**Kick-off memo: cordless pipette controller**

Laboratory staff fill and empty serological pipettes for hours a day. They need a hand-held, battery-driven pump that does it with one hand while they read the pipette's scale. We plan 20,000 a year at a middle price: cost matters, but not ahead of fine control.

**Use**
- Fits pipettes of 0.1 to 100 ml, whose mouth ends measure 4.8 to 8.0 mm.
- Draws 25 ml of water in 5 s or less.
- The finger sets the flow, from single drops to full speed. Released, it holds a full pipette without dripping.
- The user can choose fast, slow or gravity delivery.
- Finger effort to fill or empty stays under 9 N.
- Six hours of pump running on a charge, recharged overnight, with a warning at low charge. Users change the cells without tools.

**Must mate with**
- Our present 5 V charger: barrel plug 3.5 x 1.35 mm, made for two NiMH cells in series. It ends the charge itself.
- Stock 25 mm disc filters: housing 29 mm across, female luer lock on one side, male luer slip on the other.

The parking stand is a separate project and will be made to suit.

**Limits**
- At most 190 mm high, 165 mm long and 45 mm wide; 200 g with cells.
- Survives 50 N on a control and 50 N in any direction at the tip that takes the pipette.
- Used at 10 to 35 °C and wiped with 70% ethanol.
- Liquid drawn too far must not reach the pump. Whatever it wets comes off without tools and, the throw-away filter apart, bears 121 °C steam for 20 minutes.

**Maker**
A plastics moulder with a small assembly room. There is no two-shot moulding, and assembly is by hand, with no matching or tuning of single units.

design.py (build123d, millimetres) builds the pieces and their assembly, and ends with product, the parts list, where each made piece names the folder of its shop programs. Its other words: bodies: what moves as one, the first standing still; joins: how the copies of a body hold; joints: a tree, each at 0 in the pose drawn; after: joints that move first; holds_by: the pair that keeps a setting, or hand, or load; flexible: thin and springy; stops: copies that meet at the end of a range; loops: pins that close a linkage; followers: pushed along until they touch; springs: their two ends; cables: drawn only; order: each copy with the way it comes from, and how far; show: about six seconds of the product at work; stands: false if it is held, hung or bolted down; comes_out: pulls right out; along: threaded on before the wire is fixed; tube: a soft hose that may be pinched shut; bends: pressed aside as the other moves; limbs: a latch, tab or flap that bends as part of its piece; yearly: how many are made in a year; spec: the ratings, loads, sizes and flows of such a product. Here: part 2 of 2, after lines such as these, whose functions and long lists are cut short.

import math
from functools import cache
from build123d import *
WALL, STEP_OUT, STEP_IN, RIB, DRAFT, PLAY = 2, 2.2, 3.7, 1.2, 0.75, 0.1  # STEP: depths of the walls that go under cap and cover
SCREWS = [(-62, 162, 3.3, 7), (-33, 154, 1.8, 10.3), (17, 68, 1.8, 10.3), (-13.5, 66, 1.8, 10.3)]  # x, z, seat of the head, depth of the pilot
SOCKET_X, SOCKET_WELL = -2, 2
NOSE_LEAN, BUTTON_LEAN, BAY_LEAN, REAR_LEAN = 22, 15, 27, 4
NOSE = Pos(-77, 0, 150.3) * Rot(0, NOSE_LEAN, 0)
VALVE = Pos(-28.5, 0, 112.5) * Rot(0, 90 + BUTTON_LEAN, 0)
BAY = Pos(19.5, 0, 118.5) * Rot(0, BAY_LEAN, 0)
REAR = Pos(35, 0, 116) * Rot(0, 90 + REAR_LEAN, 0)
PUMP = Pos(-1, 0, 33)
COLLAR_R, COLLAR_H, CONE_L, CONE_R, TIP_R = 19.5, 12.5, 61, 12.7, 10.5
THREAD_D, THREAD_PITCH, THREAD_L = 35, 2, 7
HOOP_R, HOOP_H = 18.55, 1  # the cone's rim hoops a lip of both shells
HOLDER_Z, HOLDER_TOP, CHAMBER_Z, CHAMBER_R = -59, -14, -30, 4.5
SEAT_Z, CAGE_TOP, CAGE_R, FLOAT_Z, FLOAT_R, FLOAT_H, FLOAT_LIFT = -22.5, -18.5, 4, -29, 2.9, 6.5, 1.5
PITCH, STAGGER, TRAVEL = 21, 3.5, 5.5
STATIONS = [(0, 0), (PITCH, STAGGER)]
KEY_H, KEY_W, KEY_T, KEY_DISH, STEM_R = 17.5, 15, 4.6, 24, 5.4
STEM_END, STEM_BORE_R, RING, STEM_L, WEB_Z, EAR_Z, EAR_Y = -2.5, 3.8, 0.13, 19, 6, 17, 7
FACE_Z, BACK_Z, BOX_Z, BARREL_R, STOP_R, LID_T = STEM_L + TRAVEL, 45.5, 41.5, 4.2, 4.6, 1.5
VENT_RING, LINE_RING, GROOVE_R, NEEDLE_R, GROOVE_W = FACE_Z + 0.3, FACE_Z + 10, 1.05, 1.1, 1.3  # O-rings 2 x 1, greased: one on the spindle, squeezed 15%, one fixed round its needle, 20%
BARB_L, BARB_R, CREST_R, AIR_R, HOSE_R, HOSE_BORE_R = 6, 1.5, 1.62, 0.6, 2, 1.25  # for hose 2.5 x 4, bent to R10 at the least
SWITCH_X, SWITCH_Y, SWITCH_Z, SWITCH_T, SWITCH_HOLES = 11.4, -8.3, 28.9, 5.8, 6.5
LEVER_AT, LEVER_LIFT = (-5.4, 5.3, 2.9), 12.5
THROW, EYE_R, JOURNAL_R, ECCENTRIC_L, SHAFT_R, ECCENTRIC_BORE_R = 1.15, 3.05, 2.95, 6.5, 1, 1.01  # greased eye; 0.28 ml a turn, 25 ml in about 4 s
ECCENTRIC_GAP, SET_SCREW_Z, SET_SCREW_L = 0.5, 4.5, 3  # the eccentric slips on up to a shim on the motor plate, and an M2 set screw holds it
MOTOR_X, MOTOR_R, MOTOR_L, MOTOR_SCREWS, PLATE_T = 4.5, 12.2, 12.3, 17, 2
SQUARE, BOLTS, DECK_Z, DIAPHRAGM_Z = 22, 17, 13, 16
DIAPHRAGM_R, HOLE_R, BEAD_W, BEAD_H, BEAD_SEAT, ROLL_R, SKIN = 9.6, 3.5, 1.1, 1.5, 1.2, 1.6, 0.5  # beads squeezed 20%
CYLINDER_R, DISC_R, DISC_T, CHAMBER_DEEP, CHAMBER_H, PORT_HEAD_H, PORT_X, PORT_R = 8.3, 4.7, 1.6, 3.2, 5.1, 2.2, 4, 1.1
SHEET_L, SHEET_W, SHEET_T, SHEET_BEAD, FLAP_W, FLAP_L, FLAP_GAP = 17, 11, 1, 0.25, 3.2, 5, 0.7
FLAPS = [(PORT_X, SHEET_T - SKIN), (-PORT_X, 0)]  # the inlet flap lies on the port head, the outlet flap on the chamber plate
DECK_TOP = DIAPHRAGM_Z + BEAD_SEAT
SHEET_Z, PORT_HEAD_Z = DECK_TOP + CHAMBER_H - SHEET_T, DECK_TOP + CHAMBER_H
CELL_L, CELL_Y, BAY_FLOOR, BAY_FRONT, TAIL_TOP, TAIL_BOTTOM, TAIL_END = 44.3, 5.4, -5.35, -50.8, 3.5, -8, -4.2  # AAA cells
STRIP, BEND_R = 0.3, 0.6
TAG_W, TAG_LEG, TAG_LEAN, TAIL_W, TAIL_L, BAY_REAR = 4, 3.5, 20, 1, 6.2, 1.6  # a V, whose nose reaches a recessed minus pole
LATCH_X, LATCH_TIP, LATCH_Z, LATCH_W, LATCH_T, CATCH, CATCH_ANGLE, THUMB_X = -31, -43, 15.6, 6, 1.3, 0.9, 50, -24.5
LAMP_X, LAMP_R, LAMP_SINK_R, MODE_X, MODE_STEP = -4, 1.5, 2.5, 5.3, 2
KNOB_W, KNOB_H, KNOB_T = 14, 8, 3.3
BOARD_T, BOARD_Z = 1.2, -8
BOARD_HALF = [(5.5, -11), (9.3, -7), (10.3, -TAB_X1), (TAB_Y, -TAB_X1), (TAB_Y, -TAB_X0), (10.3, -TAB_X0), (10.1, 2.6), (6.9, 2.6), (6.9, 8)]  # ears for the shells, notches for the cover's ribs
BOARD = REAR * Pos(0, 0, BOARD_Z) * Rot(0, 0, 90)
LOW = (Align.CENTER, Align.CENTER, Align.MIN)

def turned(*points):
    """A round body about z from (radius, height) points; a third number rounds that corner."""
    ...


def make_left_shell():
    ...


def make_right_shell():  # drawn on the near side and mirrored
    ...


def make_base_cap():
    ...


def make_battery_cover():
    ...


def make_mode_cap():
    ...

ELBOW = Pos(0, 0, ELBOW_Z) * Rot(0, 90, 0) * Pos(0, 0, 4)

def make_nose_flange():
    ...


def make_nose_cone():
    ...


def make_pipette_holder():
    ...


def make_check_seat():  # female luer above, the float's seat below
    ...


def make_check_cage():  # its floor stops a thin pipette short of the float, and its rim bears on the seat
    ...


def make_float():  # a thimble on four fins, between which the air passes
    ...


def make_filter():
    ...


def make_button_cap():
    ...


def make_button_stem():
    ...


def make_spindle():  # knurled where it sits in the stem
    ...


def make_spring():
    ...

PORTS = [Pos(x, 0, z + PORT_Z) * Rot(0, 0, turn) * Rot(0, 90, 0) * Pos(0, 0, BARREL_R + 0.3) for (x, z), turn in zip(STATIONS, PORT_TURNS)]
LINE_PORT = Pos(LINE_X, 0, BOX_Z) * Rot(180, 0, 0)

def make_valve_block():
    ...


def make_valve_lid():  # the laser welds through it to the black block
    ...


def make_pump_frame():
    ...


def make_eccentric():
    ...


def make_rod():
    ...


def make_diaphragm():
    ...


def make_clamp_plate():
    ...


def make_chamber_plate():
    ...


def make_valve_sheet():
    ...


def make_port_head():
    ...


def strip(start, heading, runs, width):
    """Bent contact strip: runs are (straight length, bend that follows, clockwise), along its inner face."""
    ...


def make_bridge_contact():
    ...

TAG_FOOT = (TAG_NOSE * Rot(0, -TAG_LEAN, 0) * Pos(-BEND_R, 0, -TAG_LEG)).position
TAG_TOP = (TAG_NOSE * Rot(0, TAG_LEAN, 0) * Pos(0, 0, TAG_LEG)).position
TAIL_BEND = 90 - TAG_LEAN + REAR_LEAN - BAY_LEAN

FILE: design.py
def make_cell_contact():
    with BuildPart() as part:
        add(strip((TAG_FOOT.X, TAG_FOOT.Z), 90 + TAG_LEAN, [(TAG_LEG, 2 * TAG_LEAN), (TAG_LEG, TAIL_BEND), (TAIL_L, 0)], TAG_W))
        with Locations(Pos(TAG_TOP) * Rot(0, REAR_LEAN - BAY_LEAN, 0) * Pos(1.5, 0, BEND_R)):  # narrows to a solder tail
            with GridLocations(0, TAIL_W + TAG_W, 1, 2):
                Box(TAIL_L, TAG_W, 1, align=(Align.MIN, Align.CENTER, Align.CENTER), mode=Mode.SUBTRACT)
    return part.part


TAIL_Y = (BOARD.inverse() * BAY * Pos(TAG_TOP)).position.Y + BEND_R + STRIP / 2
SLIDE_PINS, SLIDE_LEGS, PIN_HOLE, LEG_HOLE, TAIL_HOLE, WIRE_HOLE, BOARD_R = (-3, -1, 1, 3), (-5.1, 5.1), 0.9, 1.5, 1.3, 0.7, 0.6
WIRE_PADS = {"FILL": (-8.3, -5.5), "EMPTY": (-4.4, -9.2), "KEYS": (-2.2, -9.2), "M+": (0, -9.2), "M-": (2.2, -9.2), "IN-": (4.4, -9.2), "IN+": (8.3, -5.5)}


def make_board():
    with BuildPart() as part:
        with BuildSketch():
            Polygon(*BOARD_HALF, *[(-x, y) for x, y in BOARD_HALF[::-1]], align=None)
            fillet(vertices(), BOARD_R)
            for places, y, hole in ((SLIDE_PINS, -MODE_X, PIN_HOLE), (SLIDE_LEGS, -MODE_X, LEG_HOLE), ((-CELL_Y, CELL_Y), TAIL_Y, TAIL_HOLE)):
                with Locations(*[(x, y) for x in places]):
                    Circle(hole / 2, mode=Mode.SUBTRACT)
            with Locations(*WIRE_PADS.values()):
                Circle(WIRE_HOLE / 2, mode=Mode.SUBTRACT)
        extrude(amount=BOARD_T)
    return part.part


# Bought parts
def make_hose(start, end, *via):
    """From the root of one barb to the root of another."""
    (a, b), (c, d) = ([(at * Pos(0, 0, z)).position for z in (0.3, BARB_L)] for at in (start, end))
    with BuildPart() as part:
        with BuildLine() as path:
            Line(a, b)
            Spline(b, *via, d, tangents=(b - a, c - d))
            Line(d, c)
        with BuildSketch(Plane(a, z_dir=b - a)):
            Circle(HOSE_R)
            Circle(HOSE_BORE_R, mode=Mode.SUBTRACT)
        sweep(path=path.wire())
    return part.part


def make_pan_screw(d, length, head_d, head_h, point):
    with BuildPart() as part:
        add(turned((0, -length), (0.2 if point > 1 else d / 2 - point, -length), (d / 2, point - length), (d / 2, 0), (head_d / 2, 0), (head_d / 2, head_h, 0.8), (0, head_h)))
        with Locations((0, 0, head_h)):
            with PolarLocations(0, 2, angular_range=180):
                Box(head_d / 2, 0.5, head_h, mode=Mode.SUBTRACT)
    return part.part


def make_flat_screw():
    return turned((0, -8), (0.6, -8), (1, -7.4), (1, -1), (2, 0), (0, 0))


def make_set_screw():
    with BuildPart() as part:
        add(turned((0, -SET_SCREW_L), (0.75, -SET_SCREW_L), (1, 0.25 - SET_SCREW_L), (1, 0), (0, 0)))
        with BuildSketch():
            RegularPolygon(0.45, 6, major_radius=False)
        extrude(amount=-1.2, mode=Mode.SUBTRACT)
    return part.part


def make_o_ring():
    with BuildPart() as part:
        Torus(1.5, 0.5)
    return part.part


def make_cell():
    return turned((0, 0), (4.75, 0), (5.15, 0.5), (5.15, 42.6), (4.75, 43.1), (1.85, 43.1), (1.85, CELL_L), (0, CELL_L))


def make_motor():
    with BuildPart() as part:
        add(turned((1.02, 1.2), (3, 1.2), (3, 0), (MOTOR_R, 0, 0.9), (MOTOR_R, 2.5 - MOTOR_L), (MOTOR_R - 0.5, 2.5 - MOTOR_L), (MOTOR_R - 0.5, -MOTOR_L), (3, -MOTOR_L),
                   (3, -MOTOR_L - 1.25), (0, -MOTOR_L - 1.25), (0, -2.2), (1.02, -2.2)))
        with Locations((-8, 0, -MOTOR_L - 1.25), (8, 0, -MOTOR_L - 1.25)):  # terminals
            Box(0.4, 2.4, 2.5)
        with GridLocations(MOTOR_SCREWS, 0, 2, 1):
            Hole(1, 3)
    return part.part


def make_motor_shaft():
    return turned((0, -2.1), (SHAFT_R, -2.1), (SHAFT_R, 7.8), (SHAFT_R - 0.2, 8), (0, 8))


def make_switch_case():
    with BuildPart() as part:
        with Locations((0, 1.75, 0)):
            Box(12.8, 6.5, SWITCH_T, align=LOW)
        chamfer(part.edges().filter_by(Axis.Z), 0.4)
        with GridLocations(SWITCH_HOLES, 0, 2, 1):
            Hole(1)
        with Locations(LEVER_AT):
            Cylinder(0.65, 3.4, mode=Mode.SUBTRACT)
        with Locations(*[(x, -3.25, 2.9) for x in (-5.08, 0, 5.08)]):  # COM, NO and NC
            Box(0.5, 3.5, 1.2)
    return part.part


def make_switch_lever():
    with BuildPart() as part:
        with Locations(Location(LEVER_AT, (0, 0, LEVER_LIFT))):
            Cylinder(0.6, 3.2)
            Box(10.8, 0.3, 3.2, align=(Align.MIN, Align.CENTER, Align.CENTER))
    return part.part


def make_chip(length, width, height):
    """A part soldered flat on the board."""
    with BuildPart() as part:
        Box(length, width, height, align=LOW)
    return part.part


def make_slide_switch():
    with BuildPart() as part:
        Box(10.6, 4.4, 4.5, align=LOW)
        with Locations((0, 0, 4.5)):
            Box(2 * MODE_STEP + 2, 1.7, 2, mode=Mode.SUBTRACT)
        for places, size in ((SLIDE_PINS, (0.6, 0.4, 4)), (SLIDE_LEGS, (0.3, 1.1, 4))):
            with Locations(*[(x, 0, -1) for x in places]):
                Box(*size)
    return part.part


def make_slide_lever():
    with BuildPart() as part:
        with Locations((0, 0, 3.55)):
            Box(2, 1.5, 4.95, align=LOW)
    return part.part


def make_socket():
    with BuildPart() as part:
        add(turned((0, -12), (4, -12), (4, 0), (0, 0)))
        Box(8, 7.3, 24, mode=Mode.INTERSECT)
        add(turned((0, 0), (5.1, 0), (5.1, 1), (4.6, 1.5), (0, 1.5)))
        add(turned((0.65, -7.5), (1.95, -7.5), (1.95, 1.5), (0, 1.5), (0, 0.5), (0.65, 0.2)), mode=Mode.SUBTRACT)
        with Locations(*[(0, y, -14.5) for y in (-2.6, 0, 2.6)]):  # solder tags
            Box(1.6, 0.3, 5)
    return part.part


def make_socket_nut():
    with BuildPart() as part:
        with BuildSketch():
            RegularPolygon(5, 6, major_radius=False)
            Circle(4.02, mode=Mode.SUBTRACT)
        extrude(amount=2)
    return part.part


BUTTONS = [VALVE * Pos(x, 0, z) for x, z in STATIONS]
SWITCHES = [at * Location(Plane((SWITCH_X, SWITCH_Y, SWITCH_Z), x_dir=(0, 0, -1), z_dir=(0, 1, 0))) for at in BUTTONS]
MOTOR = PUMP * Location(Plane((MOTOR_X, 0, 0), x_dir=(0, 1, 0), z_dir=(-1, 0, 0)))
ECCENTRIC = MOTOR * Pos(-THROW, 0, PLATE_T + ECCENTRIC_GAP)
TILT = math.degrees(math.asin(THROW / DIAPHRAGM_Z))  # the rod leans at mid stroke
ROD = PUMP * Pos(0, 0, DIAPHRAGM_Z) * Rot(-TILT, 0, 0) * Pos(0, 0, -DIAPHRAGM_Z)
INLET, OUTLET = (PUMP * Pos(x, 0, PORT_HEAD_Z + PORT_HEAD_H) for x in (PORT_X, -PORT_X))
SLIDER = BOARD * Pos(0, -MODE_X, BOARD_T)
LAMP = BOARD * Pos(0, 0.7 - LAMP_X, BOARD_T)  # the cover's hole slants upward on its way in
SOCKET = Pos(SOCKET_X, 0, SOCKET_WELL) * Rot(180, 0, 0)

if __name__ == "__main__":
    cap, stem, spindle, spring, ring = make_button_cap(), make_button_stem(), make_spindle(), make_spring(), make_o_ring()
    case, lever, cell, contact = make_switch_case(), make_switch_lever(), make_cell(), make_cell_contact()
    shell_screw, pump_screw, motor_screw = make_pan_screw(2.2, 9.5, 4.2, 1.8, 1.8), make_pan_screw(2.2, 13, 4.2, 1.8, 1.8), make_pan_screw(2, 4, 4, 1.6, 0.25)
    assembly = Compound(children=[
        make_left_shell(),  # Left shell-1
        make_right_shell(),  # Right shell-1
        make_base_cap(),  # Base cap-1
        BAY * make_battery_cover(),  # Battery cover-1
        SLIDER * Pos(MODE_STEP, 0, 0.15 - BOARD_Z - BOARD_T) * make_mode_cap(),  # Mode cap-1
        NOSE * make_nose_flange(),  # Nose flange-1
        NOSE * make_nose_cone(),  # Nose cone-1
        NOSE * make_pipette_holder(),  # Pipette holder-1
        NOSE * make_check_seat(),  # Check valve seat-1
        NOSE * make_check_cage(),  # Check valve cage-1
        NOSE * Pos(0, 0, FLOAT_Z) * make_float(),  # Float-1
        NOSE * make_filter(),  # Filter-1
        *[at * cap for at in BUTTONS],  # Button cap
        *[at * stem for at in BUTTONS],  # Button stem
        *[at * spindle for at in BUTTONS],  # Valve spindle
        *[at * Pos(0, 0, WEB_Z) * spring for at in BUTTONS],  # Return spring
        *[at * Pos(0, 0, z) * ring for at in BUTTONS for z in (VENT_RING, LINE_RING)],  # O-ring
        VALVE * make_valve_block(),  # Valve block-1
        VALVE * Pos(0, 0, BACK_Z) * make_valve_lid(),  # Valve lid-1
        *[at * case for at in SWITCHES],  # Microswitch
        *[at * lever for at in SWITCHES],  # Microswitch lever
        PUMP * make_pump_frame(),  # Pump frame-1
        MOTOR * make_motor(),  # Motor-1
        MOTOR * make_motor_shaft(),  # Motor shaft-1
        *[MOTOR * Pos(k * MOTOR_SCREWS / 2, 0, PLATE_T) * motor_screw for k in (-1, 1)],  # Motor screw
        ECCENTRIC * make_eccentric(),  # Eccentric-1
        ECCENTRIC * Pos(THROW - SHAFT_R - SET_SCREW_L, 0, SET_SCREW_Z) * Rot(0, -90, 0) * make_set_screw(),  # Set screw-1
        ROD * make_rod(),  # Connecting rod-1
        PUMP * Pos(0, 0, DIAPHRAGM_Z + BEAD_SEAT / 2) * make_diaphragm(),  # Diaphragm-1
        ROD * Pos(0, 0, DECK_TOP) * make_clamp_plate(),  # Clamp plate-1
        ROD * Pos(0, 0, DECK_TOP + DISC_T) * make_flat_screw(),  # Diaphragm screw-1
        PUMP * Pos(0, 0, DECK_TOP) * make_chamber_plate(),  # Chamber plate-1
        PUMP * Pos(0, 0, SHEET_Z) * make_valve_sheet(),  # Valve sheet-1
        PUMP * Pos(0, 0, PORT_HEAD_Z) * make_port_head(),  # Port head-1
        *[PUMP * Pos(0, 0, PORT_HEAD_Z + PORT_HEAD_H) * at * pump_screw for at in GridLocations(BOLTS, BOLTS, 2, 2)],  # Pump screw
        make_hose(VALVE * PORTS[0], INLET, (0, 6, 81)),  # Suction hose-1
        make_hose(VALVE * PORTS[1], OUTLET),  # Pressure hose-1
        make_hose(VALVE * LINE_PORT, NOSE * ELBOW, (-6, 0, 118.5), (-25, 0, 134.5), (-43, 0, 148.5), (-54, 0, 153)),  # Nose hose-1
        BAY * Pos(0, -CELL_Y, 0) * Rot(0, -90, 0) * cell,  # Cell-1
        BAY * Pos(-CELL_L, CELL_Y, 0) * Rot(0, 90, 0) * cell,  # Cell-2
        BAY * Pos(BAY_FRONT + PLAY, 0, 0) * make_bridge_contact(),  # Bridge contact-1
        *[BAY * Pos(0, y, 0) * contact for y in (-CELL_Y, CELL_Y)],  # Cell contact
        BOARD * make_board(),  # Board-1
        SLIDER * make_slide_switch(),  # Mode switch-1
        SLIDER * Pos(MODE_STEP, 0, 0) * make_slide_lever(),  # Mode switch lever-1
        LAMP * make_chip(3.5, 2.8, 1.9),  # Lamp-1
        LAMP * Pos(-3.5, -4.4, 0) * make_chip(2.9, 2.4, 1),  # Charge detector-1
        LAMP * Pos(3.5, -4.4, 0) * make_chip(1.6, 0.8, 0.45),  # Lamp resistor-1
        SOCKET * make_socket(),  # Charging socket-1
        Pos(SOCKET_X, 0, SOCKET_WELL + WALL) * make_socket_nut(),  # Socket nut-1
        *[Pos(x, seat, z) * Rot(-90, 0, 0) * shell_screw for x, z, seat, _ in SCREWS],  # Shell screw
    ])


def spot(at, x=0, y=0, z=0):
    return [round(v, 3) for v in (at * Pos(x, y, z)).position]


def way(at, x=0, y=0, z=0):
    return [round(v, 6) for v in (at * Pos(x, y, z)).position - at.position]


def made(name, material, finish, **more):
    return {name: {"folder": name.lower().replace(" ", "_"), "material": material, "finish": finish, **more}}


def bought(name, what, material, finish, grams, **more):
    return {name: {"bought": what, "material": material, "finish": finish, "grams": grams, **more}}


def thread(male, d, pitch, z0, z1, x=0):
    return {"male": male, "d": d, "pitch": pitch, "from": [x, 0, z0], "to": [x, 0, z1]}


def put(*copies, side=None, travel=30, **more):
    return {"put": list(copies), **({"from": side, "travel": travel} if side else {}), **more}


def wire(colour, *points):
    ahead, behind = points[1:] + points[-1:], points[:1] + points[:-1]
    return {"d": 0.9, "finish": f"{colour} plastic", "through": [["frame", list(p), list((Vector(a) - Vector(b)).normalized())] for p, a, b in zip(points, ahead, behind)]}


def from_pad(name, y, z=44):
    """From the board, forward to the side of the valve block."""
    return spot(BOARD, *WIRE_PADS[name]), spot(BOARD, *WIRE_PADS[name], -2.5), spot(VALVE, -3.5, y, z + 1.5), spot(VALVE, 2, y, z), spot(VALVE, PITCH + 3, y, z)


def terminal(k, x):
    return spot(SWITCHES[k], x, -4.5, -1), spot(SWITCHES[k], x, -4.5, 2.3)


def button_steps(k):
    return [put(f"Valve spindle-{k}"), put(f"O-ring-{2 * k - 1}", side=PUSH, travel=14), put(f"Button stem-{k}", side=PULL), put(f"Return spring-{k}", side=PUSH, travel=35)]


WHITE, ORANGE, BLACK, NATURAL = "#e6e8e6 plastic", "#d8300a plastic", "black plastic", "#efece0 plastic"
UP, DOWN, FAR, FRONT, BACK = [0, 0, 1], [0, 0, -1], [0, 1, 0], [-1, 0, 0], [1, 0, 0]
PUSH, PULL, NOSE_UP, NOSE_DOWN, OUT, SLIDE_OFF = way(VALVE, z=1), way(VALVE, z=-1), way(NOSE, z=1), way(NOSE, z=-1), way(REAR, z=1), way(BAY, x=1)
MOTOR_NAME, SWITCH_NAME = "small brushed DC motor 300, 3 V, 3500 rpm", "lever microswitch 12.8 x 6.5 x 5.8, gold contacts for 1 to 100 mA, 0.8 N"
SLIDE_NAME, SOCKET_NAME = "three-way slide switch 10.6 x 4.4 with detents, 12 V 0.1 A", "panel power socket for 3.5 x 1.35 plugs, M8, 12 V 1 A"
KEYS = list(enumerate(("fill", "empty"), 1))
CONE_TURN = 360 * (THREAD_L - HOOP_H) / THREAD_PITCH

product = {
    "name": "Cordless pipette controller",
    "yearly": 20000,
    "pieces": {
        **made("Left shell", "ABS", WHITE), **made("Right shell", "ABS", WHITE), **made("Base cap", "ABS", ORANGE),
        **made("Battery cover", "ABS", ORANGE), **made("Mode cap", "ABS", ORANGE),
        **made("Nose flange", "ABS", WHITE, threads=[thread(True, THREAD_D, THREAD_PITCH, 0, -THREAD_L)]),
        **made("Nose cone", "PP", ORANGE, threads=[thread(False, THREAD_D, THREAD_PITCH, -HOOP_H, -THREAD_L - 1)]),
        **made("Pipette holder", "silicone", "white rubber"), **made("Check valve seat", "PP", NATURAL), **made("Check valve cage", "PP", NATURAL), **made("Float", "PP", NATURAL),
        **made("Button cap", "ABS", ORANGE), **made("Button stem", "acetal (POM)", "#e4e8dc plastic"), **made("Valve spindle", "brass C360", "brass"),
        **made("Return spring", "stainless steel 304", "stainless steel"), **made("Valve block", "acetal (POM)", BLACK), **made("Valve lid", "acetal (POM)", NATURAL),
        **made("Pump frame", "PA6-GF30", BLACK), **made("Eccentric", "brass C360", "brass"), **made("Connecting rod", "acetal (POM)", NATURAL),
        **made("Diaphragm", "silicone", "white rubber"), **made("Clamp plate", "acetal (POM)", NATURAL), **made("Chamber plate", "PA6-GF30", BLACK),
        **made("Valve sheet", "silicone", "white rubber"), **made("Port head", "PA6-GF30", BLACK),
        **made("Bridge contact", "phosphor bronze", "nickel", flexible=True), **made("Cell contact", "phosphor bronze", "nickel"), **made("Board", "FR4", "green plastic"),
        **bought("Filter", "disc filter 25 mm, hydrophobic PTFE 0.2 um, female luer lock and male luer slip", "PP", NATURAL, 2.5),
        **{name: {"bought": "silicone hose 2.5 x 4", "material": "silicone", "finish": "white rubber", "flexible": True, "tube": 2 * HOSE_R} for name in ("Suction hose", "Pressure hose", "Nose hose")},
        **bought("Motor", MOTOR_NAME, "steel", "zinc steel", 21.6, threads=[thread(False, 2, 0.4, 0, -3, k * MOTOR_SCREWS / 2) for k in (-1, 1)]),
        **bought("Motor shaft", MOTOR_NAME, "steel", "steel", 0.24),
        **bought("Microswitch", SWITCH_NAME, "pbt", BLACK, 0.5), **bought("Microswitch lever", SWITCH_NAME, "stainless steel 301", "stainless steel", 0.1),
        **bought("Mode switch", SLIDE_NAME, "zinc steel", "zinc steel", 0.46), **bought("Mode switch lever", SLIDE_NAME, "pom", BLACK, 0.04),
        **bought("Charging socket", SOCKET_NAME, "pa6, glass-filled", BLACK, 1, threads=[thread(True, 8, 0.75, -12, 0)]),
        **bought("Socket nut", SOCKET_NAME, "brass, nickel-plated", "nickel", 0.62, threads=[thread(False, 8, 0.75, 0, 2)]),
        **bought("Cell", "NiMH cell AAA 1.2 V 1000 mAh", "steel", "green paint", 13),
        **bought("Lamp", "red LED PLCC-2, 1.8 V at 2 mA", "epoxy", "red plastic", 0.03),
        **bought("Charge detector", "voltage detector SOT-23, 2.2 V, open drain, on below it", "epoxy", BLACK, 0.01),
        **bought("Lamp resistor", "resistor 0603, 330 ohm", "ceramic", BLACK, 0.002),
        **bought("Diaphragm screw", "countersunk screw for plastics 2 x 8", "stainless steel", "stainless steel", 0.2, threads=[thread(True, 2, -0.9, -1, -8)]),
        "O-ring": {"bought": "ORING 2x1", "material": "rubber NBR"}, "Motor screw": {"bought": "ISO7045 M2x4"}, "Set screw": {"bought": "ISO4026 M2x3"},
        "Pump screw": {"bought": "TAPPING 2.2x13"}, "Shell screw": {"bought": "TAPPING 2.2x9.5"}},
    "bodies": {
        "frame": ["Left shell-1"],
        **{name: [f"Button cap-{k}", f"Button stem-{k}", f"Valve spindle-{k}", f"O-ring-{2 * k - 1}"] for k, name in KEYS},
        **{f"{name} lever": [f"Microswitch lever-{k}"] for k, name in KEYS},
        "crank": ["Motor shaft-1", "Eccentric-1", "Set screw-1"], "rod": ["Connecting rod-1", "Clamp plate-1", "Diaphragm screw-1"],
        "slider": ["Mode switch lever-1"], "knob": ["Mode cap-1"], "cover": ["Battery cover-1"],
        "nose": ["Nose cone-1", "Pipette holder-1", "Check valve seat-1", "Check valve cage-1", "Filter-1"], "float": ["Float-1"]},
    "joins": [
        ["Base cap-1", "Left shell-1", "snap"], ["Base cap-1", "Right shell-1", "snap"], ["Valve lid-1", "Valve block-1", "weld"],
        *[[f"{a}-{k}", f"{b}-{k}", "press"] for a, b in (("Button cap", "Button stem"), ("Valve spindle", "Button stem")) for k in (1, 2)],
        *[[f"{hose} hose-1", end, "press"] for hose, far in (("Suction", "Port head-1"), ("Pressure", "Port head-1"), ("Nose", "Nose flange-1")) for end in ("Valve block-1", far)],  # stretched over barbs
        ["Pipette holder-1", "Nose cone-1", "press"], ["Check valve seat-1", "Pipette holder-1", "press"], ["Filter-1", "Check valve seat-1", "press"], ["Check valve cage-1", "Check valve seat-1", "press"],
        *[[f"Motor screw-{k}", "Motor-1", "glue"] for k in (1, 2)],  # thread locker, which lets go under a driver
        *[[copy, "Board-1", "solder"] for copy in ("Mode switch-1", "Cell contact-1", "Cell contact-2", "Lamp-1", "Charge detector-1", "Lamp resistor-1")]],
    "joints": [
        *[{"name": name, "type": "slide", "on": "frame", "moves": name, "at": spot(BUTTONS[k - 1], z=FACE_Z), "axis": PUSH, "range": [0, TRAVEL]} for k, name in KEYS],
        *[{"name": f"{name} switch", "type": "hinge", "on": "frame", "moves": f"{name} lever", "at": spot(SWITCHES[k - 1], *LEVER_AT), "axis": [0, -1, 0], "range": [0, 10.5]} for k, name in KEYS],
        {"name": "motor", "type": "hinge", "on": "frame", "moves": "crank", "at": spot(MOTOR), "axis": FRONT},
        {"name": "big end", "type": "hinge", "on": "crank", "moves": "rod", "at": spot(PUMP, y=-THROW), "axis": FRONT},
        {"name": "mode", "type": "slide", "on": "frame", "moves": "slider", "at": spot(SLIDER, MODE_STEP, 0, 4), "axis": FAR, "range": [-2 * MODE_STEP, 0], "holds_by": ["Mode switch lever-1", "Mode switch-1"]},
        {"name": "mode cap", "type": "slide", "on": "slider", "moves": "knob", "at": spot(SLIDER, MODE_STEP, 0, 7), "axis": OUT, "range": [0, 6], "comes_out": True, "holds_by": ["Mode cap-1", "Mode switch lever-1"]},
        {"name": "cover", "type": "slide", "on": "frame", "moves": "cover", "at": spot(BAY), "axis": SLIDE_OFF, "range": [0, 45], "comes_out": True, "after": {"mode cap": 6},
         "holds_by": ["Battery cover-1", "Left shell-1"]},  # the latch's ridge is half in each shell
        {"name": "cone", "type": "screw", "on": "frame", "moves": "nose", "at": spot(NOSE), "axis": NOSE_DOWN, "pitch": THREAD_PITCH, "range": [0, CONE_TURN], "comes_out": True,
         "holds_by": ["Filter-1", "Nose flange-1"]},  # and by its rim, tightened on the disc of both shells
        {"name": "float", "type": "slide", "on": "nose", "moves": "float", "at": spot(NOSE, z=FLOAT_Z), "axis": NOSE_UP, "range": [0, FLOAT_LIFT], "holds_by": "load"}],
    "stops": [
        *[{"joint": name, "at": at, "between": [f"Button stem-{k}", stop]} for k, name in KEYS for at, stop in ((0, "Left shell-1"), (TRAVEL, "Valve block-1"))],
        *[{"joint": "mode", "at": k * MODE_STEP, "between": ["Mode switch lever-1", "Mode switch-1"]} for k in (-2, 0)],
        {"joint": "float", "at": 0, "between": ["Float-1", "Check valve cage-1"]}, {"joint": "float", "at": FLOAT_LIFT, "between": ["Float-1", "Check valve seat-1"]}],
    "loops": [{"between": ["frame", "rod"], "type": "slot", "at": spot(PUMP, z=DIAPHRAGM_Z), "axis": FRONT, "along": UP}],
    "followers": [{"joint": f"{name} switch", "between": [f"Microswitch lever-{k}", f"Button stem-{k}"], "toward": -1} for k, name in KEYS]
                 + [{"joint": "latch", "between": ["latch", "Left shell-1"], "toward": -1}],
    "bends": [["Diaphragm-1", "Connecting rod-1"], ["Diaphragm-1", "Clamp plate-1"]],  # its inner bead is clamped between these two and moves with them
    "springs": [{"copy": f"Return spring-{k}", "from": [name, spot(BUTTONS[k - 1], z=WEB_Z)], "to": ["frame", spot(BUTTONS[k - 1], z=FACE_Z)]} for k, name in KEYS],
    "cables": [
        wire("yellow", *from_pad("FILL", -7)[:2], spot(VALVE, -7.5, -7, 42), spot(VALVE, -3, -9.5, 38.5), spot(VALVE, 13, -10, 38), spot(VALVE, 16, -10, 33), *terminal(0, 0)),
        wire("green", *from_pad("EMPTY", -8.5), spot(VALVE, 36, -10.5, 41), *terminal(1, 0)),
        wire("red", *from_pad("KEYS", -7), spot(VALVE, 33, -8, 43), *terminal(1, -5.08)[1:]),
        wire("red", *terminal(1, -5.08)[::-1], spot(VALVE, 33, -11.5, 38.8), spot(VALVE, 21, -9, 37), *terminal(0, -5.08)[1:]),
        wire("blue", *from_pad("M-", -5.5), (11, -6, 68), (20, -7, 48), spot(MOTOR, -8, 0, -MOTOR_L - 2.5)),
        wire("red", *from_pad("M+", 5.5), (11, 6, 68), (20, 7, 48), spot(MOTOR, 8, 0, -MOTOR_L - 2.5)),
        *[wire(colour, *from_pad(pad, y / 2 + 7), (10, y + 7.5, 68), (20.5, y + 1, 48), (18, y + 1, 22), (13, y + 2, 6), (7, y, 7), (8, y, 17.5), spot(SOCKET, 0.8, -y, -16))  # slack, to solder with the cap off
          for colour, pad, y in (("black", "IN-", 2.6), ("red", "IN+", 0))]],
    "limbs": [{"name": "latch", "of": "Battery cover-1", "box": [[LATCH_TIP - 0.5, -LATCH_W / 2, LATCH_Z - 2], [LATCH_X - 0.1, LATCH_W / 2, LATCH_Z + CATCH + 0.1]],
               "at": spot(BAY, LATCH_X, 0, LATCH_Z - LATCH_T / 2), "axis": [0, -1, 0], "range": [0, 6]}] + [
              {"name": name, "of": "Valve sheet-1", "box": [[x - FLAP_W / 2 - 0.3, -2.2, -0.1], [x + FLAP_W / 2 + 0.3, FLAP_L / 2, SHEET_T + 0.1]],
               "at": spot(PUMP, x, -2.2, SHEET_Z + z + SKIN / 2), "axis": axis, "range": [0, 14]} for name, (x, z), axis in zip(("inlet flap", "outlet flap"), FLAPS, (FRONT, BACK))],
    "order": [
        put("Left shell-1"),
        {"group": "pump", "steps": [
            put("Pump frame-1"),
            {"group": "piston", "steps": [put("Connecting rod-1"), put("Diaphragm-1", side=UP), put("Clamp plate-1", side=UP), put("Diaphragm screw-1", side=way(ROD, z=1))]},
            put("@piston", side=UP), put("Motor-1", "Motor shaft-1", side=BACK), put("Motor screw-1", "Motor screw-2", side=FRONT), put("Eccentric-1", side=FRONT), put("Set screw-1", side=[0, -1, 0]),
            put("Chamber plate-1", side=UP), put("Valve sheet-1", side=UP), put("Port head-1", side=UP), put(*[f"Pump screw-{k}" for k in (1, 2, 3, 4)], side=UP)]},
        {"group": "valves", "steps": [
            put("Valve block-1"), put("O-ring-2", "O-ring-4", side=PUSH), put("Valve lid-1", side=PUSH),
            *[step for k, name in KEYS for step in ({"group": name, "steps": button_steps(k)}, put(f"@{name}", side=PULL))]]},
        {"group": "control", "steps": [put("Board-1"), put("Lamp-1", "Charge detector-1", "Lamp resistor-1", side=OUT), put("Mode switch-1", "Mode switch lever-1", side=OUT), put("Cell contact-1", "Cell contact-2", side=way(REAR, z=-1))]},
        *[put(f"Microswitch-{k}", f"Microswitch lever-{k}", side=FAR) for k in (1, 2)],
        put("@pump", side=FAR), put("@valves", side=FAR), put("@control", side=FAR), put("Nose flange-1", side=FAR, travel=45), put("Bridge contact-1", side=FAR),
        *[put(f"{hose} hose-1", in_place="threaded") for hose in ("Suction", "Pressure", "Nose")],  # laid into the open shell and pushed on their barbs
        put("Right shell-1", side=FAR, travel=45), put(*[f"Shell screw-{k}" for k in (1, 2, 3, 4)], side=FAR),
        {"group": "base", "steps": [put("Base cap-1"), put("Charging socket-1", side=DOWN), put("Socket nut-1", side=UP)]},
        put("@base", side=DOWN), put("Button cap-1", "Button cap-2", side=PULL, travel=8),
        {"group": "nose", "steps": [put("Nose cone-1"), put("Pipette holder-1", side=NOSE_UP, travel=65),
                                    {"group": "check valve", "steps": [put("Check valve cage-1"), put("Float-1", side=NOSE_UP), put("Check valve seat-1", side=NOSE_UP)]},
                                    put("@check valve", side=NOSE_UP, travel=40), put("Filter-1", side=NOSE_UP, travel=40)]},
        put("@nose", side=NOSE_DOWN, travel=12),
        *[put(f"Cell-{k}", side=way(BAY * Rot(0, -18, 0), x=1), travel=55, turn={"at": spot(BAY, -CELL_L, 0, -2.4), "axis": [0, -1, 0], "angle": 18}) for k in (1, 2)],
        put("Battery cover-1", side=SLIDE_OFF, travel=55), put("Mode cap-1", side=OUT, travel=8)],
    "show": [{"move": {"mode": -MODE_STEP}, "seconds": 0.6}, {"move": {"fill": TRAVEL}, "seconds": 0.5}, {"move": {"motor": 1440}, "seconds": 1.4, "steady": True}, {"move": {"fill": 0}, "seconds": 0.5},
             {"move": {"mode": 0}, "seconds": 0.6}, {"move": {"empty": TRAVEL}, "seconds": 0.5}, {"move": {"motor": 2880}, "seconds": 1.4, "steady": True}, {"move": {"empty": 0}, "seconds": 0.5}],
    "stands": False,  # held in the hand, and parked on the stand or wall mount that is sold with it; on its base cap alone it tips at 2 to 3 degrees
    "spec": {
        "size": [147, 39, 170], "grams": 180, "volts": 2.4, "watts": 0.3, "run_hours": 8,
        "mates": [["Pipette holder-1", "nose"], ["Check valve seat-1", "luer female"], ["Nose flange-1", "luer male"]],
        "wetted": ["Pipette holder-1", "Float-1", "Check valve seat-1", "Check valve cage-1", "Filter-1", "Nose cone-1"], "meets": ["water", "ethanol", "autoclave"], "range_c": [10, 35], "bar": 0.2,
        "flows": [{"of": "air", "bar": 0.2, "in": spot(NOSE, z=HOLDER_Z + 1), "out": spot(INLET, z=-1), "open": {"fill": TRAVEL}, "shut": {"fill": 0}, "bore": 1},
                  {"of": "air", "bar": 0.2, "in": spot(OUTLET, z=-1), "out": spot(NOSE, z=HOLDER_Z + 1), "open": {"empty": TRAVEL}, "shut": {"empty": 0}, "bore": 1}],
        "loads": [*[{"joint": name, "newtons": 50} for k, name in KEYS], *[{"on": "Nose cone-1", "newtons": 50, "way": push, "at": spot(NOSE, z=-CONE_L)} for push in (NOSE_UP, way(NOSE, x=1), FAR)]],
        "acts": [
            {"act": "fit a pipette", "mate": "serological pipette", "hold": "Left shell-1", "by": ["Pipette holder-1"], "curve": [[0, 0], [1.8, 0], [3, 0.5], [7.6, 3], [10, 8], [12, 19]], "source": "worked"},
            {"act": "set the mode", "joint": "mode", "from": 0, "to": -2 * MODE_STEP, "grip": "Mode cap-1", "at": spot(REAR, MODE_X, MODE_STEP + KNOB_W / 2, 2), "hold": "Left shell-1",
             "by": ["detents of the bought slide switch"], "curve": [[0, 0], [-0.6, 2], [-2, 0.3], [-2.6, 2], [-4, 0.3]], "source": "data sheet of the switch"},
            *[{"act": f"press to {name}", "joint": name, "from": 0, "to": TRAVEL, "grip": f"Button cap-{k}", "at": spot(BUTTONS[k - 1], z=-KEY_T), "hold": "Left shell-1",
               "by": [f"Return spring-{k}", [f"O-ring-{2 * k - 1}", "Valve block-1"], [f"O-ring-{2 * k}", f"Valve spindle-{k}"], "lever of the bought microswitch"],
               "curve": [[0, 5.5], [1.2, 6.6], [1.7, 6.8], [2.4, 6.7], [4.5, 7.3], [TRAVEL, 7.2]], "source": "worked"} for k, name in KEYS],
            {"act": "pull the pipette", "mate": "serological pipette", "hold": "Left shell-1", "by": ["Pipette holder-1"], "curve": [[0, 13], [2, 6], [4.4, 3], [9, 0.5], [10.2, 0]], "source": "worked"},
            {"act": "unscrew the cone", "joint": "cone", "from": 0, "to": CONE_TURN, "grip": "Nose cone-1", "at": spot(NOSE, y=-COLLAR_R, z=-5), "hold": "Left shell-1",
             "by": [["Filter-1", "Nose flange-1"], ["Nose cone-1", "Nose flange-1"]], "curve": [[0, 300], [30, 75], [120, 15], [CONE_TURN, 10]], "source": "worked"},  # the hand sets the first peak
            {"act": "pull the mode cap", "joint": "mode cap", "from": 0, "to": 6, "grip": "Mode cap-1", "at": spot(REAR, MODE_X + KNOB_H / 2, MODE_STEP, 2), "hold": "Left shell-1",
             "by": [["Mode cap-1", "Mode switch lever-1"]], "curve": [[0, 12], [3.3, 0], [6, 0]], "source": "usual"},
            {"act": "slide the cover off", "joint": "cover", "from": 0, "to": 45, "grip": "Battery cover-1", "at": spot(BAY, 4, -16.5, 0), "hold": "Left shell-1",
             "by": ["latch", ["Battery cover-1", "Left shell-1"]], "curve": [[0, 0.2], [0.75, 8], [1.2, 2], [3, 2], [4.2, 0.1], [45, 0.1]], "source": "worked"},
            {"act": "plug in the charger", "mate": "barrel plug 3.5 x 1.35 of the maker's 5 V charger, which ends the charge", "hold": "Left shell-1", "by": ["spring of the bought socket"], "curve": [[0, 0], [3, 8], [9, 5]], "source": "usual"}]},
}
